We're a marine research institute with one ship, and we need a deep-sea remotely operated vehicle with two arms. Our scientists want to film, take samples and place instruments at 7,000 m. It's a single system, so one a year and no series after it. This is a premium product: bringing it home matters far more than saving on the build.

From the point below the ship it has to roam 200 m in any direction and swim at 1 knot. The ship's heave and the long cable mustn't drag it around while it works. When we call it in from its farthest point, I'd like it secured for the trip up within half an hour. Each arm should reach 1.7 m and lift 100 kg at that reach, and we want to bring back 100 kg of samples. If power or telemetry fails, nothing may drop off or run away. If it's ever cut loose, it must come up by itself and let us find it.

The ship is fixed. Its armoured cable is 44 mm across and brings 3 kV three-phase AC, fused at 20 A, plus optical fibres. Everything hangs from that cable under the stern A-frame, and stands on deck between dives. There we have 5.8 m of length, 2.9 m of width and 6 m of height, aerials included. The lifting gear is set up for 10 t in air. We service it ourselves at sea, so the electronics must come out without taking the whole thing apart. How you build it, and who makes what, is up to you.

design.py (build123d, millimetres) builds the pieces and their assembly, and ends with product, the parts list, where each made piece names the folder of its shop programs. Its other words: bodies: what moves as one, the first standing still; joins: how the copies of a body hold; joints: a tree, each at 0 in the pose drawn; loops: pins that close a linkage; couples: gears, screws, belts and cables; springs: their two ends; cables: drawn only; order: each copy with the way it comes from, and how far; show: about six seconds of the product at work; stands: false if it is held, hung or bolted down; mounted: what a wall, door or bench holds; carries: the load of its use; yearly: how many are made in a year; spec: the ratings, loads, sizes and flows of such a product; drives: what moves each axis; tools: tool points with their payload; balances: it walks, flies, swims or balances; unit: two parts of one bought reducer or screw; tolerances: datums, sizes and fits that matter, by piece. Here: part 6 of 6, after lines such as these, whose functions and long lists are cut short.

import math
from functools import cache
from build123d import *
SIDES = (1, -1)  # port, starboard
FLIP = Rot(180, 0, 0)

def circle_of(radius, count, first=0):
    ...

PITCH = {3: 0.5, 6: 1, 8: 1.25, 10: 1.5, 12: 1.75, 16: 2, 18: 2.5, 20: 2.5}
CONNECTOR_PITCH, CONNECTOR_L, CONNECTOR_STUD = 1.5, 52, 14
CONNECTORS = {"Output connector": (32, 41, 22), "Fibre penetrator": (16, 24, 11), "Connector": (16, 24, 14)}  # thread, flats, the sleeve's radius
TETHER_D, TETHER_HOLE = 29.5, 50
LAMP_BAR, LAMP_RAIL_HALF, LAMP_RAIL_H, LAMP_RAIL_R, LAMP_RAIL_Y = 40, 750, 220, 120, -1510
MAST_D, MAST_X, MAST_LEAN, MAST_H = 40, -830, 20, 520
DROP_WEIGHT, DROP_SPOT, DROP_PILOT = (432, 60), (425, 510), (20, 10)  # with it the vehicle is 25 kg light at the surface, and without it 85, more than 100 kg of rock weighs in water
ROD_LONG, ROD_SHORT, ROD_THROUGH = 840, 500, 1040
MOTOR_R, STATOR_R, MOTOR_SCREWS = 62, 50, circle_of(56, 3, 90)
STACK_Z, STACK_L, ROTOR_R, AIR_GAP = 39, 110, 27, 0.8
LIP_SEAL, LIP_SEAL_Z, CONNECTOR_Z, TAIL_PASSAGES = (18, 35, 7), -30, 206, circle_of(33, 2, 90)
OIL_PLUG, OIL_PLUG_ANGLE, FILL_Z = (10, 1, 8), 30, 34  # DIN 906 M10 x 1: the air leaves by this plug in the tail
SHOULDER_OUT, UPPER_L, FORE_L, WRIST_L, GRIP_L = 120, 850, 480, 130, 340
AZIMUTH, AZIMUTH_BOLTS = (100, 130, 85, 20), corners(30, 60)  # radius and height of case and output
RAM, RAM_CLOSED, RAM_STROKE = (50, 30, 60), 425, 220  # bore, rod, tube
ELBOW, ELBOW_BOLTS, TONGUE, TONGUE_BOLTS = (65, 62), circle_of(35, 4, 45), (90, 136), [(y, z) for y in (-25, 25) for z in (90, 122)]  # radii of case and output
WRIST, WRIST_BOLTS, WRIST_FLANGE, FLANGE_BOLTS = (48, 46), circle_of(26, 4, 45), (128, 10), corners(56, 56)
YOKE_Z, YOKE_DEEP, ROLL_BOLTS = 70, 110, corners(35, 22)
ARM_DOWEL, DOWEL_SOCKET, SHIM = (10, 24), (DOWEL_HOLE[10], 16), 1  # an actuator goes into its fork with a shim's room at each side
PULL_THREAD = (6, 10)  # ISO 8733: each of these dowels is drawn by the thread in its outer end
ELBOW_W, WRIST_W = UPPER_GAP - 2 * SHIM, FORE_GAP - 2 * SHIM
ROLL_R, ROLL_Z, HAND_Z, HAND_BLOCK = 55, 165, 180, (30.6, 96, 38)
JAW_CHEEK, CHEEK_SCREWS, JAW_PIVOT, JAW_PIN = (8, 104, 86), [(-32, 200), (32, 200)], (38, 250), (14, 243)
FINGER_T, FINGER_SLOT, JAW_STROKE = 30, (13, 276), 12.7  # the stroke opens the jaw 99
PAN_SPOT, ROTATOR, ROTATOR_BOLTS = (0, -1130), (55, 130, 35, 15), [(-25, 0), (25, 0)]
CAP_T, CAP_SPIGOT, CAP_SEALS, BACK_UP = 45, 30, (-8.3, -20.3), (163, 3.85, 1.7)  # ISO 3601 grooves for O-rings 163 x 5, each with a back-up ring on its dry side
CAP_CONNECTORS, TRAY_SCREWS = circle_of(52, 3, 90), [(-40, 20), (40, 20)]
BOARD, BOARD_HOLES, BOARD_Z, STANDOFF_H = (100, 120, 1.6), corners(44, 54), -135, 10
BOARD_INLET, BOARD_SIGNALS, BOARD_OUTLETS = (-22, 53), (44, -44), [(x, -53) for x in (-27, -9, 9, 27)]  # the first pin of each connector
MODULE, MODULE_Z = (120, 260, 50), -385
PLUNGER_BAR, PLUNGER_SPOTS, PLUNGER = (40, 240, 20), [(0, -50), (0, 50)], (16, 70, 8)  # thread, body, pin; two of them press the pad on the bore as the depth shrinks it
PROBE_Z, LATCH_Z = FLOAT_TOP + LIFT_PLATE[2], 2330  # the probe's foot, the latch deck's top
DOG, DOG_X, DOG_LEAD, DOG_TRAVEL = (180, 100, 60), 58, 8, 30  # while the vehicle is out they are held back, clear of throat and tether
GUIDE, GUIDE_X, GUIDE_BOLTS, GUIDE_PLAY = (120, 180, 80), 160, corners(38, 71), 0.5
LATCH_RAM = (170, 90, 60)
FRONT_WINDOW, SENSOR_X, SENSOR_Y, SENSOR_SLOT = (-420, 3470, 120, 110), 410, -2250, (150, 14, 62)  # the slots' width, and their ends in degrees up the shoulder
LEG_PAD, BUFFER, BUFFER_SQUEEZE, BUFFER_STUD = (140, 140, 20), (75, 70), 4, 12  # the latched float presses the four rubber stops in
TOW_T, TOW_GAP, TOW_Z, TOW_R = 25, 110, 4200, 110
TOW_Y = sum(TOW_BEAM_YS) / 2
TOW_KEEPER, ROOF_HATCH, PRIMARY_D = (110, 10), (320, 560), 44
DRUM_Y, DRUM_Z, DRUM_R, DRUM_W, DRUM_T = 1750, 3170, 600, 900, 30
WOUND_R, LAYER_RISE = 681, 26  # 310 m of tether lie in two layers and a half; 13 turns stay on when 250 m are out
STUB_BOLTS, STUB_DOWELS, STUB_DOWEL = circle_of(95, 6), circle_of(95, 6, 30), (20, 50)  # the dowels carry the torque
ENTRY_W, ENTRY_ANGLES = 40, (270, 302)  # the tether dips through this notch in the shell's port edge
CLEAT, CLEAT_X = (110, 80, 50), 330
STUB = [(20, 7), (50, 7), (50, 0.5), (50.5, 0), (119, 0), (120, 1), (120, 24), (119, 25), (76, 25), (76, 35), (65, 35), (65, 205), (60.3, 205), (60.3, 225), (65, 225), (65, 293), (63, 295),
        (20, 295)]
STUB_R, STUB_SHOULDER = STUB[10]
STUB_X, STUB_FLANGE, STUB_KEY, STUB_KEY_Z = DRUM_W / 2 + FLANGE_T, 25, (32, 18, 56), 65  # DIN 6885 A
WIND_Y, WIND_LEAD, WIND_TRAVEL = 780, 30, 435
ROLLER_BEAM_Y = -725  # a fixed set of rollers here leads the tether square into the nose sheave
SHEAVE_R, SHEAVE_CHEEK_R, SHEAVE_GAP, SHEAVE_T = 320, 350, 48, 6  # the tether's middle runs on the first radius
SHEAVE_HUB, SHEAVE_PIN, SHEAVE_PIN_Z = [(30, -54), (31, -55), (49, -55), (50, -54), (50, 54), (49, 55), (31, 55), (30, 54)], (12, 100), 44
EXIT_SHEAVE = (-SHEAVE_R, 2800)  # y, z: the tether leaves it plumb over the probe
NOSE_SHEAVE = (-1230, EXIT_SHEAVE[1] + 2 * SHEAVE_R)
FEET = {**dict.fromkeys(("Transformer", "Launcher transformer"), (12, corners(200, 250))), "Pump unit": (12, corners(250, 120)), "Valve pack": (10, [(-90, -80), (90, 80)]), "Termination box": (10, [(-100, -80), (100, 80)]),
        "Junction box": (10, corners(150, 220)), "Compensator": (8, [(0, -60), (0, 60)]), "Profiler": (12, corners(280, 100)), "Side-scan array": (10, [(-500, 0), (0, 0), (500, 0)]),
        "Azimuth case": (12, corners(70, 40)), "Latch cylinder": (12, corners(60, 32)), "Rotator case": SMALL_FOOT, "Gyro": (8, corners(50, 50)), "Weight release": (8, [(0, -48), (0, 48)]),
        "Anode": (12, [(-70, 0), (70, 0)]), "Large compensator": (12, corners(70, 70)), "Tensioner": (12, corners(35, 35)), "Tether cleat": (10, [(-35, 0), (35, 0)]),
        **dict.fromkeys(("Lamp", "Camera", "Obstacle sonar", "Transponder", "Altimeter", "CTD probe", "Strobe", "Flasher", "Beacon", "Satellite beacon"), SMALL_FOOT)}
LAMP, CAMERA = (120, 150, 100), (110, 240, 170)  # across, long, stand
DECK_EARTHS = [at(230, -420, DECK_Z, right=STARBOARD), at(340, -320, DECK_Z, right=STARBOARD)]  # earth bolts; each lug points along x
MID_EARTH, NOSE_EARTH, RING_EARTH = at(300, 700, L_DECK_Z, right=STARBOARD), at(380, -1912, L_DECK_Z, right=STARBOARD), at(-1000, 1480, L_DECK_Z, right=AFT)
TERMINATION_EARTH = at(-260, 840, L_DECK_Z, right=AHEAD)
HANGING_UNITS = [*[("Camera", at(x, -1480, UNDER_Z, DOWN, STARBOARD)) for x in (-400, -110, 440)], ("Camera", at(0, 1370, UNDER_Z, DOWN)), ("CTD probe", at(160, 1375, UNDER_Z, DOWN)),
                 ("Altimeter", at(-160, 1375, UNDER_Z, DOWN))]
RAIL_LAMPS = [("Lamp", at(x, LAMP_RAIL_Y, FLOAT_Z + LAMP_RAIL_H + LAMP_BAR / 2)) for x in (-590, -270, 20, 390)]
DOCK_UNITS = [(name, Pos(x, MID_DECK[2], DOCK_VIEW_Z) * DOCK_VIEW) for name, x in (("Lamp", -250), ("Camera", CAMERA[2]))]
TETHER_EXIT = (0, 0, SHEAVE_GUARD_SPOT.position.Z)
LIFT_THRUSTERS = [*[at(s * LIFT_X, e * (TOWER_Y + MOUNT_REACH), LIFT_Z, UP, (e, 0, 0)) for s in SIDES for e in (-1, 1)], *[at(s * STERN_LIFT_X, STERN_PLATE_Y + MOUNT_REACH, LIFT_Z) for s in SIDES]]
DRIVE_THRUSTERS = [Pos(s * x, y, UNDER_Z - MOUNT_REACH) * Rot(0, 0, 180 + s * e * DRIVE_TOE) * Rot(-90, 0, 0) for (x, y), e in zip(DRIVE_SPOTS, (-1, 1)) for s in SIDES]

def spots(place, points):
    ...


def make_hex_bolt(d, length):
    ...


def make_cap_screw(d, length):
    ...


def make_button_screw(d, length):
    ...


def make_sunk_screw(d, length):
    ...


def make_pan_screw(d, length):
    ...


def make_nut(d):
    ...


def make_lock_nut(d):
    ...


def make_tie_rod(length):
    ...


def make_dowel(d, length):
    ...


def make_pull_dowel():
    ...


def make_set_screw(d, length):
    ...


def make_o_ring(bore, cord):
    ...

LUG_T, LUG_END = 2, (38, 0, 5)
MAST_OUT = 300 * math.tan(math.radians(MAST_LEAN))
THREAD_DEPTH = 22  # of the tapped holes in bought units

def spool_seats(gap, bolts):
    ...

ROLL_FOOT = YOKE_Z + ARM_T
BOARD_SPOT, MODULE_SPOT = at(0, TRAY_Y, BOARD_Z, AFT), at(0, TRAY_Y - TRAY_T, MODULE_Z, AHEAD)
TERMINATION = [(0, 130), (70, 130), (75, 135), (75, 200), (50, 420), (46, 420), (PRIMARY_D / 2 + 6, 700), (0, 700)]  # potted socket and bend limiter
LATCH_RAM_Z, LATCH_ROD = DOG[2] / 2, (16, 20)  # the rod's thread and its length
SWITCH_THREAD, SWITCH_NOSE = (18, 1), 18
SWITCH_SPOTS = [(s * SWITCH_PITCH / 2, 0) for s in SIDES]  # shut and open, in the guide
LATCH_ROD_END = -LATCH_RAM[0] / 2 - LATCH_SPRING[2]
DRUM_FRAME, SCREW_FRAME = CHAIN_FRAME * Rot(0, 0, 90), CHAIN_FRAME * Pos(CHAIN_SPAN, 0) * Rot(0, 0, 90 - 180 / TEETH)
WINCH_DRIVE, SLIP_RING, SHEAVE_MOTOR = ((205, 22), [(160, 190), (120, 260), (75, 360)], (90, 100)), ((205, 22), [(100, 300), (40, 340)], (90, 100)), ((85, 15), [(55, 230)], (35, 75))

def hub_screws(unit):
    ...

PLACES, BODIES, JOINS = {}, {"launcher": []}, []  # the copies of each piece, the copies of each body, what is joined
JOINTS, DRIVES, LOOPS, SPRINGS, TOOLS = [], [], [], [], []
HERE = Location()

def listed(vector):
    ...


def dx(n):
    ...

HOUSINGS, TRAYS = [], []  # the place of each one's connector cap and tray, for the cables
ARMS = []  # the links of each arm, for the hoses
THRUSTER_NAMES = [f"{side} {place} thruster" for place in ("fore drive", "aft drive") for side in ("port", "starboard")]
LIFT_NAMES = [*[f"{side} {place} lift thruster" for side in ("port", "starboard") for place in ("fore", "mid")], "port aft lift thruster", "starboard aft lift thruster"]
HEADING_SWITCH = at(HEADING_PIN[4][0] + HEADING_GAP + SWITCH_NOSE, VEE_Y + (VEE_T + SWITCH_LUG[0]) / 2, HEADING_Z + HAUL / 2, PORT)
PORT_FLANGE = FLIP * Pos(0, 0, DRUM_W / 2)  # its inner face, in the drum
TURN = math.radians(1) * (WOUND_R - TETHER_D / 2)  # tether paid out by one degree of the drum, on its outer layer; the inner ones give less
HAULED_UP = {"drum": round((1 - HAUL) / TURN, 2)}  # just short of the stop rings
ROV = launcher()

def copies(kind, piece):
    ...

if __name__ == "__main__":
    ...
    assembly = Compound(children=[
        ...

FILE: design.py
        *copies("Bolt M12x35", make_hex_bolt(12, 35)),  # Bolt M12x35
        *copies("Bolt M12x40", make_hex_bolt(12, 40)),  # Bolt M12x40
        *copies("Bolt M12x45", make_hex_bolt(12, 45)),  # Bolt M12x45
        *copies("Bolt M12x100", make_hex_bolt(12, 100)),  # Bolt M12x100
        *copies("Bolt M16x40", make_hex_bolt(16, 40)),  # Bolt M16x40
        *copies("Bolt M16x45", make_hex_bolt(16, 45)),  # Bolt M16x45
        *copies("Bolt M16x55", make_hex_bolt(16, 55)),  # Bolt M16x55
        *copies("Bolt M16x60", make_hex_bolt(16, 60)),  # Bolt M16x60
        *copies("Bolt M16x120", make_hex_bolt(16, 120)),  # Bolt M16x120
        *copies("Bolt M20x40", make_hex_bolt(20, 40)),  # Bolt M20x40
        *copies("Bolt M20x50", make_hex_bolt(20, 50)),  # Bolt M20x50
        *copies("Bolt M20x70", make_hex_bolt(20, 70)),  # Bolt M20x70
        *copies("Button screw M10x16", make_button_screw(10, 16)),  # Button screw M10x16
        *copies("Button screw M10x20", make_button_screw(10, 20)),  # Button screw M10x20
        *copies("Button screw M10x25", make_button_screw(10, 25)),  # Button screw M10x25
        *copies("Cap screw M6x35", make_cap_screw(6, 35)),  # Cap screw M6x35
        *copies("Cap screw M6x65", make_cap_screw(6, 65)),  # Cap screw M6x65
        *copies("Cap screw M6x90", make_cap_screw(6, 90)),  # Cap screw M6x90
        *copies("Cap screw M10x60", make_cap_screw(10, 60)),  # Cap screw M10x60
        *copies("Dowel 5x40", make_dowel(5, 40)),  # Dowel 5x40
        *copies("Hard dowel 8x30", make_dowel(8, 30)),  # Hard dowel 8x30
        *copies("Hard dowel 10x24", make_pull_dowel()),  # Hard dowel 10x24
        *copies("Hard dowel 12x45", make_dowel(12, 45)),  # Hard dowel 12x45
        *copies("Hard dowel 12x100", make_dowel(*SHEAVE_PIN)),  # Hard dowel 12x100
        *copies("Hard dowel 20x50", make_dowel(*STUB_DOWEL)),  # Hard dowel 20x50
        *copies("Lock nut M10", make_lock_nut(10)),  # Lock nut M10
        *copies("Nut M8", make_nut(8)),  # Nut M8
        *copies("Nut M10", make_nut(10)),  # Nut M10
        *copies("Nut M16", make_nut(16)),  # Nut M16
        *copies("Nut M20", make_nut(20)),  # Nut M20
        *copies("O-ring 95x3", make_o_ring(95, 3)),  # O-ring 95x3
        *copies("O-ring 163x5", make_o_ring(163, 5)),  # O-ring 163x5
        *copies("Pan screw M3x6", make_pan_screw(3, 6)),  # Pan screw M3x6
        *copies("Set screw M10x25", make_set_screw(10, 25)),  # Set screw M10x25
        *copies("Sunk screw M10x35", make_sunk_screw(10, 35)),  # Sunk screw M10x35
        *copies("Sunk screw M10x55", make_sunk_screw(10, 55)),  # Sunk screw M10x55
        *copies("Tie rod M20x500", make_tie_rod(500)),  # Tie rod M20x500
        *copies("Tie rod M20x840", make_tie_rod(ROD_LONG)),  # Tie rod M20x840
        *copies("Tie rod M20x1040", make_tie_rod(ROD_THROUGH)),  # Tie rod M20x1040
    ])


# ======== What each piece is ========
ALLOY, SHEET, STEEL, STAINLESS = "aluminium 6061-T6", "aluminium 5052-H32", "structural steel S355", "stainless steel 316"
TITANIUM, TITANIUM_ALLOY, DUPLEX, ACETAL = "titanium grade 2", "titanium grade 5", "super duplex stainless steel 1.4410", "acetal (POM)"
YELLOW, GREEN, GREY, BLACK, ORANGE, BLUE = "#f2a81d paint", "#1f6b3a paint", "#33373c paint", "#1b1c1f paint", "#e89a3c paint", "#58b4e0 paint"
BRIGHT, DULL, WHITE = "stainless steel", "#8d9096 paint", "white plastic"
MADE = [
    (STEEL, GREY, "Sill, Roof rail, Launcher post, Stern post, Brace, Launcher beam, Outrigger, Dock leg, Leg pad, Drum beam, Block pad, Fin bearer, Panel post, Nose deck, Port deck, Starboard deck, "
                  "Mid deck, Stern deck, Bow shelf, Hanger, Sonar plate, Tow cheek, Latch deck, Latch rib, Dock cone, Spine plate, Wind plate, Drive plate, "
                  "Drive pad, Roller beam, Rail plate, Pinch bracket, Sheave guard, Heading vee, Switch lug, Stop ring, Camera lug, Link pad, Torque lug, Knee, Aft knee, Roof tab, Drop weight"),
    (STAINLESS, BRIGHT, "Port guard, Starboard guard, High rail, Low rail, Tow pin, Tow keeper, Latch dog, Dog guide, Drum stub, Guide bar, Sheave cheek, Sheave rim, Sheave hub, "
                        "Sheave shaft, Probe, Foam washer, Strap, Thruster shaft, Long arm pin, Short arm pin, Roller plate, Roller post, Probe foot, Latch throat, Heading pin, Rail stay, "
                        "Lock ring, Torque link"),
    (SHEET, YELLOW, "Front panel, Port cheek panel, Starboard cheek panel, Port side panel, Starboard side panel, Port tail panel, Starboard tail panel, Fore roof, Aft roof, Transom, Fin, Stabiliser, "
                    "Port cheek top, Starboard cheek top, Port tail top, Starboard tail top, Nose corner, Bow corner, Waist corner"),
    (ALLOY, GREEN, "Skid rail, Girder rail, Top rail, Cross beam, Bow beam, Girder stud, Frame post, Skid web, Deck, Top deck, Side rack, Tower plate, Stern plate, Lift plate, Lamp rail, Strobe mast, "
                   "Mast pad, Heading post, Light beam, Tower web"),
    (ALLOY, "white paint", "Bow bar"),
    (ALLOY, "black anodised aluminium", "Thruster nose, Thruster housing, Thruster tail, Thruster cap, Strut"),
    (SHEET, BLACK, "Thruster mount, Mount gusset, Duct, Pan bracket"),
    (SHEET, "#55585c paint", "Basket, Basket end"),
    (SHEET, DULL, "Drum shell, Drum flange, Entry ramp"),
    (ALLOY, DULL, "Drum boss"),
    (SHEET, "aluminium", "Tray"),
    (ALLOY, "aluminium", "Cold plate, Plunger bar"),
    (TITANIUM, BLACK, "Turret base, Turret cheek, Turret boss, Upper arm side, Upper arm web, Forearm side, Forearm web, Yoke cheek, Yoke base"),
    (TITANIUM, "titanium", "Jaw cheek, Finger"),
    (TITANIUM_ALLOY, "titanium", "Housing barrel, Blind cap, Connector cap"),
    (TITANIUM, "titanium", "Elbow shim, Tongue shim, Wrist shim"),
    (ACETAL, WHITE, "Saddle, Thrust collar, Guide roller, Carriage, Bias piston"),
    ("phosphor bronze", "bronze", "Flange bush, Sheave bush, Arm bush"),
    ("HDPE", WHITE, "Runner, Rub strip"),
    ("aluminium A356", "black anodised aluminium", "Propeller"),
    ("FR4", "green", "Switch board"),
    ("stainless steel 304", BRIGHT, "Latch spring, Bias spring"),
]
STANDARDS = {"Bolt": "ISO4017", "Cap screw": "ISO4762", "Button screw": "ISO7380", "Sunk screw": "ISO10642", "Pan screw": "ISO7045", "Nut": "ISO4032", "Lock nut": "ISO7040", "Tie rod": "ROD",
             "Dowel": "ISO2338", "Set screw": "ISO4026"}


def tapped(d, seats, depth=THREAD_DEPTH, male=False, pitch=None):
    """Threads that run down the z axes of their seats."""
    return [{"male": male, "d": d, "pitch": pitch or PITCH[d], "from": listed(seat.position), "to": listed((seat * Pos(0, 0, -depth)).position)} for seat in seats]


def output_threads(sizes, bolts, d):
    return tapped(d, spots(Pos(0, 0, sizes[1] + sizes[3]), bolts), sizes[3] - 0.5)


THREADS = {**{name: tapped(d, [Pos(*p) * FLIP for p in feet]) for name, (d, feet) in FEET.items()},
           "Azimuth output": output_threads(AZIMUTH, AZIMUTH_BOLTS, 12), "Rotator output": output_threads(ROTATOR, ROTATOR_BOLTS, 8),
           "Elbow case": tapped(10, spool_seats(WRIST_W, TONGUE_BOLTS)), "Elbow output": tapped(10, spool_seats(ELBOW_W, ELBOW_BOLTS)),
           "Wrist output": tapped(10, spool_seats(WRIST_W, WRIST_BOLTS)), "Roll case": tapped(8, spots(Pos(0, 0, ROLL_FOOT) * FLIP, ROLL_BOLTS)),
           "Roll output": tapped(8, spool_seats(HAND_BLOCK[0], CHEEK_SCREWS), HAND_BLOCK[0] / 2),
           **dict.fromkeys(("Oil plug", "Fill valve"), tapped(OIL_PLUG[0], [HERE], OIL_PLUG[2], True, OIL_PLUG[1])), "Spring plunger": tapped(PLUNGER[0], [FLIP], PLUNGER[1], True),
           **{f"{name} hub": tapped(10, hub_screws(unit), unit[2][0] - STUB_R) for name, unit in (("Winch drive", WINCH_DRIVE), ("Slip ring", SLIP_RING))},
           "Hard dowel 10x24": tapped(PULL_THREAD[0], [Pos(0, 0, ARM_DOWEL[1])], PULL_THREAD[1]),
           **{name: tapped(thread, [HERE], CONNECTOR_STUD, True, CONNECTOR_PITCH) for name, (thread, _, _) in CONNECTORS.items()},
           "Standoff": tapped(3, [HERE], 6, True) + tapped(3, [Pos(0, 0, STANDOFF_H)], 7), "Bump stop": tapped(BUFFER_STUD, [FLIP], LEG_PAD[2], True),
           "Latch rod": tapped(LATCH_ROD[0], [Pos(0, 0, LATCH_ROD_END)], LATCH_ROD[1], True),
           "Proximity switch": tapped(SWITCH_THREAD[0], [HERE], SWITCH_NOSE, True, SWITCH_THREAD[1])}
BOUGHT = [  # as sold; material; finish; its pieces with their kilograms
    ("oil-filled subsea transformer with rectifiers, 3 kV to 500 V DC, 110 V AC and 24 V DC, 75 kVA", STAINLESS, DULL, {"Transformer": 420}),
    ("oil-filled subsea transformer with rectifiers, 3 kV to 500 V DC, 110 V AC and 24 V DC, 25 kVA", STAINLESS, DULL, {"Launcher transformer": 220}),
    ("subsea hydraulic pump unit with filter and relief valve, 500 V 15 kW, 207 bar 38 L/min", ALLOY, BLACK, {"Pump unit": 130}),
    ("subsea servo valve pack, 8 functions, 24 V 2 A", ALLOY, "aluminium", {"Valve pack": 30}),
    ("oil-filled tether termination box, 3.3 kV, with fibre splices", STAINLESS, BRIGHT, {"Termination box": 35}),
    ("oil-filled junction box with clear lid, fuses, a 500 V DC 40 A pump contactor and four 110 V 10 A lamp relays, coils 24 V", ALLOY, "aluminium", {"Junction box": 38}),
    ("spring compensator 2.2 L, 0.5 bar", ALLOY, "white paint", {"Compensator": 10}),
    ("spring compensator and reservoir 13.5 L with level sensor and relief valve, 0.7 bar", ALLOY, "white paint", {"Large compensator": 30}),
    *[(f"syntactic buoyancy module {size}, glass microspheres in epoxy, 530 kg/m3, 7,000 m", "epoxy", colour, {name: kg}) for name, size, colour, kg in (
        ("Bow block", "870 x 580 x 818", ORANGE, 209), ("Core block", "1080 x 710 x 818", ORANGE, 331), ("Bay block", "360 x 330 x 818", ORANGE, 50),
        ("Stern block", "455 x 1000 x 458", ORANGE, 109), ("Lower stern block", "455 x 1000 x 360", BLUE, 86), ("Side plank", "80 x 1310 x 360", BLUE, 20),
        ("Tower block", "705 x 160 x 818", ORANGE, 44), ("Under block", "1080 x 690 x 230", ORANGE, 90))],
    ("sub-bottom profiler transducer, 3.5 kHz, 11,000 m", STAINLESS, "black rubber", {"Profiler": 90}),
    ("side-scan sonar array, 40 kHz, 11,000 m", STAINLESS, "black rubber", {"Side-scan array": 32}),
    ("obstacle sonar, 24 V 10 W, 11,000 m", TITANIUM, BRIGHT, {"Obstacle sonar": 11}),
    ("acoustic transponder with its own battery, 11,000 m", TITANIUM, BRIGHT, {"Transponder": 9}),
    ("altimeter with depth gauge, 24 V 3 W, 11,000 m", TITANIUM, BRIGHT, {"Altimeter": 5}),
    ("CTD probe, 24 V 2 W, 11,000 m", TITANIUM, BRIGHT, {"CTD probe": 5}),
    ("xenon strobe, 24 V 20 W, 7,000 m", TITANIUM, BRIGHT, {"Strobe": 2}),
    ("xenon flasher with its own battery, 11,000 m", TITANIUM, BRIGHT, {"Flasher": 2.5}),
    ("radio beacon with its own battery, 11,000 m", TITANIUM, BLACK, {"Beacon": 2}),
    ("satellite and radio beacon with GPS, pressure switch and its own battery, 11,000 m", TITANIUM, BRIGHT, {"Satellite beacon": 2.5}),
    ("permanent-magnet weight release, 2 kN, with its own battery; it lets go on command, or 30 minutes after its 24 V fails, 7,000 m", TITANIUM, BRIGHT, {"Weight release": 5}),
    ("fibre-optic gyro compass with pitch and roll, on RS-485, 24 V 15 W, 11,000 m", TITANIUM, BRIGHT, {"Gyro": 13}),
    ("deep-sea lamp, 110 V 500 W", TITANIUM, BRIGHT, {"Lamp": 3.5, "Lamp port": 0.3}),
    ("deep-sea colour camera, 24 V 6 W", TITANIUM, BRIGHT, {"Camera": 5, "Camera port": 0.3}),
    ("deep-sea HD zoom camera 170 x 395, 24 V 20 W", TITANIUM, BRIGHT, {"Main camera": 19, "Main camera port": 1}),
    ("oil-filled rotary actuator, self-compensated by its own bellows, with worm gear, potentiometer and its own reversing driver on RS-485, 24 V 60 W, 40 N m, 60 at stall", ALLOY, BLACK, {"Rotator case": 2.6, "Rotator output": 0.9}),
    ("conduction-cooled module with computer, optical multiplexer, converters, RS-485 ports and four 500 V 10 A motor drivers on its flat cold face", ALLOY, "aluminium", {"Electronics module": 4}),
    ("thermal gap pad 120 x 260 x 1, 3 W/m K, adhesive on one side and with a slip film on the other", "silicone", "grey plastic", {"Gap pad": 0.09}),

    ("long spring plunger M16 x 70 with an acetal pin, 200 N", STAINLESS, BRIGHT, {"Spring plunger": 0.08}),
    ("subsea bulkhead connector M16 x 1.5 with face O-ring and plug, 12 contacts, 600 V 15 A", STAINLESS, "black rubber", {"Connector": 0.15}),
    ("subsea bulkhead connector M32 x 1.5 with face O-ring and plug, 61 contacts, 600 V 10 A", STAINLESS, "black rubber", {"Output connector": 0.5}),
    ("subsea fibre penetrator M16 x 1.5 with face O-ring, two single-mode fibres", STAINLESS, "black rubber", {"Fibre penetrator": 0.12}),
    ("frameless brushless motor 100 x 110 with Hall sensors, 500 V 2.5 kW, 16 N m, 30 at peak", "steel", "copper", {"Thruster stator": 4.6, "Thruster rotor": 1.6}),
    ("rotary shaft seal 18 x 35 x 7, type A, nbr", "rubber NBR", "black rubber", {"Lip seal": 0.01}),
    ("rolling diaphragm 100 x 26, nbr", "rubber NBR", "black rubber", {"Diaphragm": 0.03}),
    ("back-up ring 163 x 3.85 x 1.7 for O-ring 163 x 5, nbr 90 Shore", "rubber NBR", "black rubber", {"Back-up ring": 0.004}),
    ("shaft circlip DIN 471 20 x 1.2, groove 19 x 1.3", "spring steel", "blackened steel", {"Shaft circlip": 0.0013}),
    ("bore circlip DIN 472 47 x 1.75, groove 49.5 x 1.85", "spring steel", "blackened steel", {"Bore circlip": 0.0065}),
    ("wave spring washer for bearing 6202, 34.6 x 29 x 0.4, 60 N", "spring steel", "blackened steel", {"Wave washer": 0.0009}),
    ("taper screw plug DIN906 M10x1, A4", STAINLESS, BRIGHT, {"Oil plug": 0.004}),
    ("oil fill nipple M10 x 1 taper, with ball check valve and sealing cap", STAINLESS, BRIGHT, {"Fill valve": 0.02}),
    ("hydraulic rotary actuator with resolver, 240 deg, 1,500 N m at 207 bar", TITANIUM, BLACK, {"Azimuth case": 12, "Azimuth output": 6}),
    ("hydraulic rotary actuator with resolver, 270 deg, 1,700 N m at 207 bar", TITANIUM, BLACK, {"Elbow case": 7, "Elbow output": 6}),
    ("hydraulic rotary actuator with resolver, 180 deg, 800 N m at 207 bar", TITANIUM, BLACK, {"Wrist case": 2.6, "Wrist output": 2.4}),
    ("hydraulic gerotor wrist motor with jaw cylinder 45 x 12.7, 170 N m at 207 bar", TITANIUM, BLACK, {"Roll case": 2.8, "Roll output": 1.5, "Jaw piston": 0.4}),
    ("subsea hydraulic cylinder 50/30 x 220 with position sensor, 207 bar", STAINLESS, BRIGHT, {"Ram barrel": 4.4, "Ram rod": 3.7}),
    ("subsea hydraulic block cylinder 40/20 x 30, 207 bar, with a built-in valve that vents it until the sea presses with 2 bar, 7,000 m", STAINLESS, BRIGHT, {"Latch cylinder": 6.4, "Latch rod": 0.7}),
    ("subsea inductive proximity switch M18 x 1, flush, factor 1, range 5 mm on stainless, 24 V", STAINLESS, BRIGHT, {"Proximity switch": 0.15}),
    ("shaft-mounted hydraulic winch motor with planetary reducer, spring brake and encoder, splined hub, 30,000 N m at 207 bar", "steel", BLACK, {"Winch drive case": 170, "Winch drive hub": 15}),
    ("shaft-mounted oil-filled slip ring, 4 x 3.3 kV 20 A for three phases and earth, with fibre rotary joint", STAINLESS, BRIGHT, {"Slip ring case": 52, "Slip ring hub": 15}),
    ("stainless spherical plain bearing GEH 20, 20 x 42 x 25, PTFE-lined, 100 kN", STAINLESS, BRIGHT, {"Swivel bearing": 0.15}),
    ("stainless tie link 210 with two ball ends, bore 16", STAINLESS, BRIGHT, {"Tie link": 0.5}),
    ("hydraulic orbital motor with hollow shaft, 520 N m at 207 bar", "steel", BLACK, {"Sheave motor case": 16, "Sheave motor hub": 1.5}),
    ("self-reversing lead screw 70 x 30 with its bronze-lined pawl nut, 870 travel", STAINLESS, BRIGHT, {"Lead screw": 32, "Lead nut": 3.9}),
    ("stainless self-aligning pillow block, bore 130, with water-lubricated composite bush", STAINLESS, BRIGHT, {"Pillow block": 14}),
    ("sprocket 16B-1, 25 teeth, bore 130, keyway 32, stainless", STAINLESS, BRIGHT, {"Drum sprocket": 5.5}),
    ("sprocket 16B-1, 25 teeth, bore 40, keyway 12, stainless", STAINLESS, BRIGHT, {"Screw sprocket": 5.3}),
    ("roller chain 16B-1, simplex, 106 pitches, stainless", STAINLESS, BRIGHT, {"Chain": 7.3}),
    ("aramid tether cable 29.5 x 310 m, three 3.3 kV cores, an earth core and optical fibres", "TPU", "#e8c22a plastic", {"Wound tether": 273}),
    ("stainless cable cleat for 29.5 mm cable, with two M10 tapped holes", STAINLESS, BRIGHT, {"Tether cleat": 3}),
    ("polyurethane bend limiter 90 x 310 for 29.5 mm cable", "TPU", "black plastic", {"Bend limiter": 0.8}),
    ("grooved rubber sheave liner 48 x 30 x 1950 for 30 mm cable", "rubber CR", "black rubber", {"Sheave liner": 2.2}),
    ("rubber-sprung tensioner arm 200, 2 kN, with a polyurethane roller 200 x 40", STAINLESS, BLACK, {"Tensioner": 6.5, "Pinch roller": 2}),
    ("potted clevis termination with bend limiter for 44 mm cable", TITANIUM, BLACK, {"Termination": 30}),
    ("potted socket with flange for 29.5 mm aramid cable", TITANIUM, "titanium", {"Tether socket": 3.4}),
    ("rubber bump stop 75 x 70, 55 Shore, with one stud M12 x 20", "rubber CR", "black rubber", {"Bump stop": 0.5}),
    ("self-adhesive neoprene clamp liner strip 40 x 3 x 410", "rubber CR", "black rubber", {"Strap liner": 0.06}),
    ("parallel key DIN6885 A 32 x 18 x 56, stainless", STAINLESS, BRIGHT, {"Sprocket key": 0.22}),
    ("parallel key DIN6885 A 12 x 8 x 50, stainless", STAINLESS, BRIGHT, {"Shaft key": 0.036}),
    *[(f"dowel pin {d} m6 x {long} in super duplex 1.4410, sizes of ISO 8734", DUPLEX, BRIGHT, {f"Hard dowel {d}x{long}": kg})
      for d, long, kg in ((8, 30, 0.012), (12, 45, 0.04), (12, 100, 0.088), (20, 50, 0.12))],
    ("pull dowel 10 m6 x 24, tapped M6, in super duplex 1.4410, sizes of ISO 8733", DUPLEX, BRIGHT, {"Hard dowel 10x24": 0.012}),
    ("plain bush 12 x 14 x 8 in bearing-grade PEEK, 150 MPa", "PEEK", "black plastic", {"Finger bush": 0.0005}),
    ("zinc anode 200 x 60 x 35 with two cast-in M12 nuts", "zinc", "zinc", {"Anode": 2.5}),
    ("tinned crimp lug M10 for 16 mm2", "copper", "tin", {"Earth lug": 0.014}),
    ("large washer ISO7093 M10, 30 x 2.5, A4", STAINLESS, BRIGHT, {"Pin washer": 0.012}),
    ("brass board pillar M3 x 10 with a 6 mm stud", "brass", "brass", {"Standoff": 0.002}),
]


def folder(name):
    return name.lower().replace(" ", "_")


PIECES = {name: {"folder": folder(name), "material": material, "finish": finish} for material, finish, names in MADE for name in names.split(", ")}
for sold, material, finish, parts in BOUGHT:
    for name, kg in parts.items():
        glass = name.endswith(" port")
        PIECES[name] = {"bought": sold, "material": "glass" if glass else material, "finish": "clear" if glass else finish, "grams": round(1000 * kg, 1), "threads": THREADS.get(name, [])}
for name in ("Wave washer", "Shaft circlip", "Bore circlip"):
    PIECES[name]["flexible"] = True
for name in PLACES:
    kind, _, size = name.rpartition(" ")
    if kind in STANDARDS:
        PIECES[name] = {"bought": f"{STANDARDS[kind]} {size}", "material": STAINLESS, "finish": BRIGHT}
    elif kind == "O-ring":
        PIECES[name] = {"bought": f"ORING {size}", "material": "rubber NBR"}
    elif kind.startswith("Bearing"):
        PIECES[name] = {"bought": f"BEARING {name.split()[1]}"}

# ======== Cables and hoses ========
# Supply: the ship's 3 kV AC, three phases fused at 20 A, comes down the primary cable with the fibres, to the launcher's termination box; no junction box sees it.
#   The ship's stop button or its earth-leakage monitor opens the contactor.
#   One branch feeds the launcher's transformer; the other passes slip ring, drum and tether to the vehicle's termination box and transformer.
# Earth: a core in primary cable and tether, with a ring of its own in the slip ring. Each 3 kV box, each transformer and the slip ring has a lead to a bolt of its own in the frame,
#   on a face that is left bare, as under the anodes.
# Fibres: from the launcher's termination box by its junction box to its housings, and by rotary joint and tether to the vehicle's termination box, both of its junction boxes and its housings.
# Rails of each transformer, fused in the junction boxes: 500 V DC 135 A, and 40 A in the launcher (pump 33 A; ten thrusters, 5 A each and 10 A at peak), 110 V AC 30 A (lamps, 4.5 A each),
#   24 V DC 30 A (modules, switch boards, valve packs, pan and tilt, cameras, gyros, sonars, altimeters, CTDs, strobes, proximity switches, weight release).
#   Each pump is switched by the contactor in its junction box, and each lamp by a relay there; the switch boards work their coils.
# Each housing has three plugs: outputs, fibre and supply. Its module drives up to four thrusters and reads their Hall sensors, in the same leads;
#   the port junction box has two housings and six thrusters, the starboard one has one housing and four.
#   Its switch board switches four 24 V outlets of 4 A; pan and tilt take one each, and their orders by RS-485. When telemetry is lost all drop out, the valves block and the drum's brake sets.
# The sea cools transformers, housings, lamps and thrusters; on deck they run only for checks.
# Docking: the two gyros give the vehicle's heading against the launcher's, and count the tether's turns; the docking camera shows the approach.
#   The dogs are let go when the heading switch finds the pin; "latched" needs both dogs' shut switches, and the drum pays out only with both open switches, or 10 mm to settle the vehicle.
# Oil, 207 bar: each pump feeds the valve packs. The launcher's works drum motor and brake, sheave motor and latch cylinders; each of the vehicle's works one arm.
#   Each valve pack and the drum motor have two hoses of their own; every other actuator has a bundle with its two lines and the lead of its resolver or encoder.
#   Beacons, flashers, transponders and weight release have their own batteries.
# Depth and cold shrink oil by 5.5 %. Each transformer (up to 120 L) and each hydraulic circuit has a compensator of 13.5 L, and every other oil-filled case a line to one of 2.2 L;
#   thrusters and the pan and tilt units carry their own.
# Every run is tied to the frame each 300 mm, with a chafe sleeve where it passes an edge; ties and sleeves are left out
POWER, SIGNAL, HOSE, OIL, TETHER = (16, "#d9622b plastic"), (10, "black rubber"), (18, "black rubber"), (10, "#d8d2b8 plastic"), (TETHER_D, "#e8c22a plastic")
TRUNK, EARTH = (26, "#d9622b plastic"), (6, "#7fb227 plastic")
MAIN_HOSE = (21, "black rubber")  # SAE 100R17, DN 12, for a pump's whole flow
PLUG_LEADS = (TRUNK, SIGNAL, POWER)
CABLES = []


def lay(kind, body, *points):
    """A cable along straights through the points, with round bends; a name among them changes the body that carries the next ones."""
    way, through = [], []
    for point in points:
        if isinstance(point, str):
            body = point
        else:
            way.append((body, Vector(point)))
    legs = [end - start for (_, start), (_, end) in zip(way, way[1:])]
    bends = [0, *[min(4 * kind[0] + 30, 0.48 * a.length, 0.48 * b.length) for a, b in zip(legs, legs[1:])], 0]
    for k, leg in enumerate(legs):
        heading = leg.normalized()
        through += [[on, listed(point + heading * bend), listed(heading)] for (on, point), bend in ((way[k], bends[k]), (way[k + 1], -bends[k + 1]))]
    CABLES.append({"d": kind[0], "finish": kind[1], "through": through})


def lay_side(s, kind, body, *points):
    lay(kind, body, *[(s * x, y, z) for x, y, z in points])


def plug(housing, k):
    """The end of one of a housing's three plugs, and a point ahead of it."""
    return [HOUSINGS[housing].point(*CAP_CONNECTORS[k], CAP_T + out) for out in (CONNECTOR_L, CONNECTOR_L + 60)]


def round_sheave(sheave, *eighths):
    """Corners of the octagon round a sheave."""
    return [(0, sheave[0] + y, sheave[1] + z) for k in eighths for y, z in [circle_of(SHEAVE_R / math.cos(math.pi / 8), 8, 22.5)[k]]]


def lay_earth(body, lug, *points):
    lay(EARTH, body, *[(lug * Pos(LUG_END) * Pos(out, 0)).position for out in (0, 25)], *points)


def lay_launcher_cables():
    on, line = "launcher", NOSE_SHEAVE[1] + SHEAVE_R
    lay((PRIMARY_D, "black rubber"), "termination", (0, TOW_Y, TOW_Z + TERMINATION[-1][1]), (0, TOW_Y, TOW_Z + 1100))
    # The feed passes over the tether between the tow beams, and comes down a brace, outboard of the level wind's sweep
    lay(POWER, "termination", (0, 375, 4370), (0, 450, 4330), on, (0, 435, 4100), (0, 430, 3915), (-535, 430, 3915), (-535, 430, 3660), (-535, 130, 3130), (-420, 660, 3050), (-420, 660, 2882))
    lay(SIGNAL, on, (-320, 660, 2650), (-195, 660, 2650))  # the fibres
    lay(POWER, on, (-520, 740, 2760), (-720, 740, 2800), (-880, 1250, 3100), (-900, 1560, 3170), (-900, 1650, 3170))
    lay_earth(on, MID_EARTH, (220, 700, 2610), (195, 700, 2610))
    lay_earth(on, TERMINATION_EARTH, (-265, 730, 2620), (-320, 730, 2620))
    lay_earth(on, NOSE_EARTH, (300, -1912, 2620), (265, -1912, 2620))
    lay_earth(on, RING_EARTH, (-960, 1680, 2750), (-950, 1750, 2950), (-950, 1750, 3070))
    wound, under = DRUM_R + TETHER_D / 2, -ENTRY_W / 2
    inside = [(0, 0, -STUB_X - DRUM_W / 2 - STUB[-1][1]), (0, 0, -700), (-120, -120, -500), (-60, -360, -290), (200, -400, -100), (CLEAT_X, -200, under), (CLEAT_X, 430, under), (145, wound, under),
              (0, wound, under)]
    lay(TETHER, "drum", *[(DRUM_FRAME * PORT_FLANGE * Pos(*p)).position for p in inside])
    lay(TETHER, on, (0, DRUM_Y - 70, DRUM_Z + WOUND_R), "carriage", (0, WIND_Y + 80, 3812), (0, WIND_Y - 80, 3808), on, (0, ROLLER_BEAM_Y + 80, 3774), (0, -900, line), *round_sheave(NOSE_SHEAVE, 2, 3, 4, 5),
        *round_sheave(EXIT_SHEAVE, 1, 0), TETHER_EXIT)
    lay(TETHER, on, TETHER_EXIT, "vehicle", (0, 0, PROBE_Z), (0, 0, 1000), (0, -430, 680), (0, -430, 435))
    lay(POWER, on, (195, 400, 2630), (370, 300, 2650), (430, -300, 2640), (400, -1450, 2660), (200, -1590, 2720), (200, -1675, 2720))
    lay(POWER, on, (-380, 585, 2630), (-380, 300, 2630), (-360, -300, 2640), (-340, -1450, 2660), (-200, -1590, 2720), (-200, -1675, 2720))
    lay(POWER, on, (195, 480, 2640), (450, 330, 2700), (720, 20, 2760), (760, -600, 3000), (900, -820, 3000), (960, -850, 2920))
    for housing, s, way in ((0, 1, [(700, -60, 2780), (450, 200, 2760)]), (1, -1, [(-700, -60, 2780), (-450, 200, 2760)]), (2, -1, [(-700, -1150, 2780), (-450, -900, 2760), (-420, 200, 2730)])):
        for k, kind in enumerate(PLUG_LEADS):
            lay(kind, on, *plug(housing, k), *[(x, y - 20 * k, z - 25 * k) for x, y, z in way], (s * 290, 540 + 30 * k, 2650), (s * 195, 540 + 30 * k, 2640))
    lay(SIGNAL, on, (195, 800, 2630), (320, 800, 2630), (350, 820, 2790), (720, 840, 2790), (840, 1020, 2700), (840, 1115, 2700))
    for x in (930, 990):  # pressure and return
        lay(MAIN_HOSE, on, (x, -300, 2822), (x, -250, 2980), (x, 400, 3000), (x, 1100, 2950), (x - 30, 1180, 2800))
    for valve, motor in ((950, 1015), (1000, 1040)):  # the drum motor's two lines
        lay(MAIN_HOSE, on, (valve, 1260, 2800), (valve + 20, 1300, 2950), (motor, 1560, 3150), (motor, 1675, 3170))
    lay(HOSE, on, (900, 1260, 2800), (920, 1300, 2950), (990, 1560, 3150), (990, 1675, 3170))  # its brake, case drain and encoder
    lay(HOSE, on, (850, 1180, 2800), (800, 1080, 2960), (700, 780, 3000), (450, 500, 2980), (280, -200, 2960), (280, -320, 2855))
    latch_top = LATCH_Z + LATCH_RAM[2]
    lay(HOSE, on, (820, 1240, 2800), (820, 1240, 2900), (700, 760, 2900), (500, 300, 2820), (500, 0, 2740), (500, 0, latch_top))
    lay(HOSE, on, (820, 1290, 2800), (820, 1290, 2870), (690, 740, 2860), (-300, 300, 2800), (-500, 0, 2700), (-500, 0, latch_top))
    lay(HOSE, on, (880, -1260, 2650), (880, -1170, 2650), (750, -1050, 2700), (750, -470, 2772), (860, -470, 2772))
    lay(OIL, on, (-760, -1380, 2650), (-560, -1380, 2720), (-240, -1560, 2860), (-240, -1675, 2860))
    lay(OIL, on, (-675, 1200, 2677), (-560, 1130, 2700), (-510, 930, 2720), (-300, 915, 2660), (-270, 850, 2640), (-195, 850, 2640))
    lay(OIL, on, (460, 420, 2677), (460, 260, 2677), (730, -60, 2700), (750, -600, 2880), (880, -700, 3010), (960, -700, 3010), (960, -700, 2922))  # the pump's motor
    for end in (((-850, 1750, 2900), (-850, 1750, 3070)), ((-700, 1500, 2830), (-700, 820, 2830), (-520, 820, 2830))):  # the slip ring and the termination box
        lay(OIL, on, (-790, 1970, 2677), (-790, 1900, 2677), *end)
    for end in (((800, 1750, 2880), (800, 1750, 3010)), ((900, 1450, 2700), (900, 1325, 2700))):  # the winch's reducer and the valve pack's lid
        lay(OIL, on, (790, 1970, 2677), (790, 1900, 2677), *end)
    heading = HEADING_SWITCH.position
    lay(SIGNAL, on, heading + dx(70), heading + dx(140), (heading.X + 140, heading.Y, 2650), (100, 950, 2650), (100, 865, 2650))
    for (_, place), (_, long, stand), x in zip(DOCK_UNITS, (LAMP, CAMERA), (-110, 110)):
        plug_end, behind = [(place * Pos(0, long / 2 + out, stand)).position for out in (30, 95)]
        lay(SIGNAL, on, plug_end, behind, (behind.X + 130, 470, 2545), (x, 265, 2545), (x, 265, 2620), (x, 335, 2620))
    for s in SIDES:
        for x, _ in SWITCH_SPOTS:
            lay_side(s, SIGNAL, on, (GUIDE_X + x, 0, LATCH_Z + GUIDE[2] + 70), (GUIDE_X + x, 0, 2535 - x / 2), (240 + x / 2, 40, 2545 - x / 2), (240 + x / 2, 110, 2650), (150 + x / 2, 270, 2650), (150 + x / 2, 335, 2640))
        lay_side(s, SIGNAL, on, (1235, 0, 2245), (1235, 0, 2300), (1130, 40, 2340), (700, 220, 2370), (480, 240, 2370), (450, 240, 2480), (300, 260, 2640), (170, 335, 2640))
    aft = [(-470, -1200, 2640), (-470, 200, 2630), (-195, 360, 2620)]
    lay(SIGNAL, on, (-SENSOR_X, SENSOR_Y + 47, 3720), (-SENSOR_X, -2080, 3700), (-450, -1800, 3300), (-470, -1600, 2750), *aft)
    lay(SIGNAL, on, (FRONT_WINDOW[0], -1980, 3470), (-440, -1880, 3400), (-490, -1650, 2780), *aft)
    lay(SIGNAL, on, (-450, -2180, 2842), (-450, -2180, 2930), (-480, -1650, 2820), *aft)  # the gyro
    lay(SIGNAL, on, (-460, -1868, 2480), (-450, -1780, 2480), (-440, -1740, 2600), (-450, -1600, 2660), *aft)
    lay(SIGNAL, on, (400, -2163, 2370), (410, -2080, 2370), (440, -1800, 2420), (440, -1740, 2600), (470, -1500, 2650), (470, 200, 2630), (195, 360, 2620))
    lay(SIGNAL, on, (335, 2500, 2400), (450, 2480, 2400), (510, 2200, 2480), (510, 1200, 2600), (480, 900, 2640), (195, 850, 2620))


def lay_vehicle_cables():
    on = "vehicle"

    def to_front(s, kind, *points, z):
        lay_side(s, kind, on, *points, (850, -690, z), (850, -585, z))

    def to_back(s, kind, *points, z):
        lay_side(s, kind, on, *points, (850, -90, z), (850, -195, z))

    def from_compensator(s, y, *points):
        lay_side(s, OIL, on, (895, y, 910), (895, y, 1020), (770, y, 1020), *points)

    lay(POWER, on, (90, -400, 435), (90, -400, 740), (90, -180, 740), (90, -180, 655))
    to_back(1, POWER, (-150, 620, 475), (-150, 620, 780), (560, 300, 880), (800, 120, 895), z=890)  # the pump, by its contactor
    to_front(-1, SIGNAL, (430, -330, 395), (430, -330, 480), (680, -730, 610), z=610)  # the gyro
    to_back(1, SIGNAL, (*DROP_SPOT, 335), (*DROP_SPOT, 760), (640, 420, 860), (800, 60, 900), z=810)  # the weight release
    lay_earth(on, DECK_EARTHS[0], (155, -420, 170), (135, -420, 170))
    lay_earth(on, DECK_EARTHS[1], (220, -310, 200), (220, -255, 200))
    lay(HOSE, on, (425, 270, 200), (425, 410, 200), (190, 430, 325), (190, 520, 325))  # the large compensators: to the pump's inlet, and to the transformer
    lay(OIL, on, (-425, 30, 200), (-425, -85, 200), (-265, -85, 200))
    from_compensator(1, 330, (770, 300, 620), (770, -80, 620), (400, -380, 390), (135, -380, 390))  # the termination box
    from_compensator(-1, 580, (770, 500, 740), (300, 600, 640), (300, 620, 475))  # the pump's motor
    for s, y in zip(SIDES, (580, 330)):  # the valve packs' lids
        from_compensator(s, y, (770, y - 30, 560), (770, -620, 560), (400, -690, 300), (285, -690, 300))
    for s, benches in zip(SIDES, ARMS):
        lay_side(s, POWER, on, (730, -188, 1926), (790, -135, 1930), (885, -160, 1750), (878, -175, 1250), (860, -260, 1100), (860, -260, 1015))
        to_back(s, POWER, (730, 188, 1926), (790, 135, 1930), (885, 160, 1750), (878, 175, 1060), (865, 60, 1020), z=1000)
        to_back(1, POWER, *[(s * x, y, z) for x, y, z in ((200, 968, 1926), (260, 915, 1930), (360, 940, 1750), (368, 958, 940), (330, 780, 940))], (600, 600, 935 + 10 * s), (800, 420, 975 + 10 * s),
                (835, 200, 975 + 10 * s), z=975 + 10 * s)
        to_front(s, POWER, (297, -608, 1102), (340, -640, 1155), (600, -720, 1100), z=990)
        to_back(s, POWER, (623, 952, 1102), (680, 990, 1155), (830, 960, 1080), (860, 780, 1030), (860, 300, 990), z=945)
        to_back(s, TRUNK, (180, 220, 655), (180, 220, 800), (600, 200, 920), (800, 30, 930), z=920)
        for k, kind in enumerate(PLUG_LEADS):
            (x, y, z), ahead = plug(3 + (s < 0), k)
            lay_side(s, kind, on, (s * x, y, z), (s * x, *ahead[1:]), (850, 400, 400 - 70 * k), (850, -250 - 50 * k, 400 - 70 * k), (850, -250 - 50 * k, 485))
        to_front(s, SIGNAL, (240, -620, 355), (240, -620, 470), (700, -720, 500), z=510)
        to_front(s, SIGNAL, (110, -480, 435), (110, -480, 620), (700, -700, 660), z=660)  # the fibres
        for apart, z in ((0, 425), (40, 417)):  # pressure and return
            pump, pack, high = (230 + 40 * s, 620 + apart), (s * 170, -640 - apart), 700 + apart
            lay(HOSE, on, (*pump, z), (*pump, high), (s * 240, 430 + apart, high), (s * 240, -560 - apart, high), (*pack, 520), (*pack, 355))
        to_back(s, OIL, (895, 80, 910), (895, 80, 970), (895, -40, 970), z=865)
        stern = [(250, 1375, 1060), (250, 1360, 720), (300, 700, 720), (640, 500, 900), (800, 300, 945), (830, -30, 935)]
        to_back(s, SIGNAL, (160 + 32 + 5 * (s < 0), 1375, 1060), *stern, z=840)
        to_front(s, POWER, (560, -1420, 1288), *through_slot(560), z=965)
        hoses_of_arm(s, *benches)
    for k, kind in enumerate(PLUG_LEADS):
        to_front(1, kind, *plug(5, k), (520, -920, 440 + 35 * k), (740, -740, 545 + 35 * k), z=545 + 35 * k)
    for _, place in RAIL_LAMPS:
        x, s = abs(place.position.X), math.copysign(1, place.position.X)
        lay_side(s, POWER, on, (x, -1420, 1528), (x, -1418, 1440), *[(x - 100, -1418, 1420)] * (x > 500), *through_slot(x)[x < 200:], (850, -690, 940), (850, -585, 940))
    for _, place in HANGING_UNITS[:3]:
        x, s = abs(place.position.X), math.copysign(1, place.position.X)
        lay_side(s, SIGNAL, on, (x, -1330, 1020), (x + 30, -1280, 1075), (max(x, 300) + 100, -1200, 1130), (800, -1000, 1080), (850, -690, 915), (850, -585, 915))
    lay(SIGNAL, on, (0, 1220, 1020), (0, 1120, 1000), (-200, 800, 900), (-640, 480, 930), (-800, 280, 940), (-850, -195, 810))
    lay(SIGNAL, on, (-470, 1333, 1260), (-470, 1290, 1260), (-250, 1290, 1260), (-250, 1290, 760), (-320, 700, 750), (-640, 460, 900), (-800, 260, 900), (-850, -195, 790))
    lay(SIGNAL, on, (MAST_X - MAST_OUT + 37, LAMP_RAIL_Y, 1790), (-860, -1500, 1700), (-800, -1470, 1300), (-700, -1430, 1225), *[(-x, y, z) for x, y, z in through_slot(500)], (-850, -690, 890), (-850, -585, 890))
    inboard = [(300, -950, 1085), (760, -930, 1060), (850, -690, 890), (850, -585, 890)]
    lay(SIGNAL, on, (0, -1193, 1300), (30, -1080, 1290), (40, -980, 1200), (100, -960, 1100), *inboard)
    lay(SIGNAL, on, (50, -1130, 1130), (150, -1080, 1120), *inboard)
    lay(SIGNAL, "pan", (-140, -1080, 795), (-140, -1020, 880), (-90, -1040, 1070), on, (0, -1030, 1120), (120, -980, 1110), *inboard)
    lay(SIGNAL, "tilt", (85, -902, 795), (85, -830, 830), (60, -860, 980), "pan", (40, -1020, 1075), on, (150, -990, 1100), *inboard)


def through_slot(x):
    """From the float's bow, by its slot and the top deck's window, to the junction box."""
    return [(x - 90, -1418, 1235), (95, -1418, 1240), (90, -1100, 1245), (80, -980, 1200), (140, -960, 1090), (760, -930, 1050)]


def hoses_of_arm(s, name, whole, turret, barrel, upper, fore):
    """Seven bundles: azimuth, shoulder, elbow, pitch, roll, jaw and yaw."""
    def valve(k):
        return ["vehicle", (s * (275 - 25 * k), -770, 355), (s * (275 - 25 * k), -770, 470 + 10 * k)]

    def to_roll_case(x):
        return [fore.point(x, 70, 250), fore.point(x, 160, FORE_L), f"{name} yoke", fore.point(x, 140, FORE_L + WRIST_L + 120), fore.point(x / 2, ROLL_R - 1, FORE_L + WRIST_L + 120)]

    lay(HOSE, *valve(0), (s * 430, -930, 480), whole.point(-s * 150, 170, 70), whole.point(-s * 63, 71, 70))
    lay(HOSE, *valve(1), turret.body, turret.point(0, 200, 140), turret.point(0, -20, 75), f"{name} ram", barrel.point(0, RAM[2] / 2, 190))
    flange = FORE_L + (WRIST_L + WRIST_FLANGE[1]) / 2
    ends = {-48: [fore.point(-48, 80, 75), fore.point(-48, TONGUE[0] / 2, 120)],
            -24: [fore.point(-24, 70, 250), fore.point(-24, 110, FORE_L - 60), f"{name} wrist", fore.point(-24, 100, FORE_L + 10), fore.point(-24, 40, FORE_L + 35)],
            0: to_roll_case(0), 24: to_roll_case(24),
            48: [fore.point(48, 70, 250), fore.point(48, 130, FORE_L - 60), f"{name} wrist", fore.point(44, 130, flange), fore.point(40, WRIST_FLANGE[0] / 2, flange)]}
    for k, (x, end) in enumerate(ends.items(), 2):
        lay(HOSE, *valve(k), turret.body, turret.point(x, 160, 220), upper.body, upper.point(x, 120, 240), upper.point(x, 80, 450), upper.point(x, 80, UPPER_L + 67), fore.body, fore.point(x, 80, -67), *end)


def lay_inner_leads():
    """From each connector to what it feeds, and between module and switch board."""
    face, inner = MODULE_Z + MODULE[1] / 2, CAP_SPIGOT + CAP_T - CONNECTOR_STUD  # the module's plugs, and the connectors' inner ends
    outputs, fibre, supply = CAP_CONNECTORS

    def on_board(pin, x, y, up):
        return (BOARD_SPOT * Pos(pin[0] + x, pin[1] + y, STANDOFF_H + BOARD[2] + up)).position

    for tray in TRAYS:
        leads = [(8, (*supply, inner), (*supply, face)), (3, (*fibre, inner), (*fibre, face)), (8, (10, -35, face), (10, 45, -185), (*outputs, -100), (*outputs, inner)),
                 (5, on_board(BOARD_INLET, -2.5, 4, 4), on_board(BOARD_INLET, -2.5, 24, 4), (-25, -25, face)),
                 (4, on_board(BOARD_SIGNALS, 0, 5, 6), on_board(BOARD_SIGNALS, 0, 5, 38), (40, 45, -190), (35, -30, face))]
        for pin, (x, y) in zip(BOARD_OUTLETS, [circle_of(5.6, 4, 45)[k] for k in (2, 1, 0, 3)]):
            leads.append((3, on_board(pin, 2.5, -4, 4), on_board(pin, 2.5, -24, 4), (x, outputs[1] + y, -22), (x, outputs[1] + y, inner)))
        for d, *points in leads:
            lay((d, "#c0281e plastic"), tray.body, *[tray.point(*p) for p in points])
    for place in LIFT_THRUSTERS + DRIVE_THRUSTERS:
        way = [(0, 2 + CONNECTOR_STUD - MOTOR_R, CONNECTOR_Z), (*TAIL_PASSAGES[0], CONNECTOR_Z), (*TAIL_PASSAGES[0], STACK_Z + STACK_L + 10)]
        lay((5, "#c0281e plastic"), "vehicle", *[(place * Pos(*p)).position for p in way])


lay_launcher_cables()
lay_vehicle_cables()
lay_inner_leads()

SPIN = {name: 2160 for name in THRUSTER_NAMES + LIFT_NAMES}
REACH = {"azimuth": 15, "shoulder": 80, "elbow": -125, "pitch": 30, "yaw": 25, "roll": 90, "jaw": JAW_STROKE}
SHOW = [
    {"move": HAULED_UP, "seconds": 0.2},
    {"move": {"port dog": DOG_TRAVEL, "starboard dog": DOG_TRAVEL}, "seconds": 0.5},
    {"move": {"drum": 120, "exit sheave": -250, "nose sheave": 250, **SPIN}, "seconds": 1.5},
    {"move": {"pan": 35, "tilt": 25, **{f"{side} {joint}": value * (s if joint in ("azimuth", "yaw") else 1) for s, side in zip(SIDES, ("port", "starboard")) for joint, value in REACH.items()}}, "seconds": 2},
    {"move": {"port jaw": 2, "starboard jaw": 2}, "seconds": 0.5},
    {"move": {"pan": 0, "port azimuth": 0, "port shoulder": 5, "port elbow": -30, "port pitch": 0, "port yaw": -90, "port roll": 0}, "seconds": 1},
    {"move": {"port elbow": -2, "port jaw": JAW_STROKE}, "seconds": 0.5},
]
# Each of these pairs is put together on the bench, reamed through both for its dowels, and marked as a pair; so is each fork of an arm with its bought actuator
REAMED_TOGETHER = [["Drum boss", "Drum stub"], ["Sheave hub", "Sheave shaft"]]

product = {
    "name": "Deep-sea ROV",
    "yearly": 1,
    "pieces": PIECES,
    "bodies": BODIES,
    "joins": JOINS,
    "joints": JOINTS,
    "drives": DRIVES,
    "tools": TOOLS,
    "loops": LOOPS,
    "springs": SPRINGS,
    "couples": [{"follows": "lead screw", "drive": "drum", "between": ["Screw sprocket-1", "Drum sprocket-1"], "belt": "Chain-1"},
                {"follows": "carriage", "drive": "lead screw", "ratio": WIND_LEAD / 360, "between": ["Lead nut-1", "Lead screw-1"], "unit": True},  # it turns back at each end
                {"follows": "pay out", "drive": "drum", "ratio": round(TURN, 2), "drum": "Wound tether-1"}],  # the tether also turns the nose sheave and the rollers
    "tolerances": {"together": REAMED_TOGETHER},
    "cables": CABLES,
    "order": ROV.steps,
    "show": SHOW,
    "carries": [{"on": ["Basket-1"], "newtons": 1000}],
    "balances": True,
    "stands": False,
    "mounted": ["Termination-1"],
    "spec": {"size": [2600, 5200, None], "grams": 9700000},
}
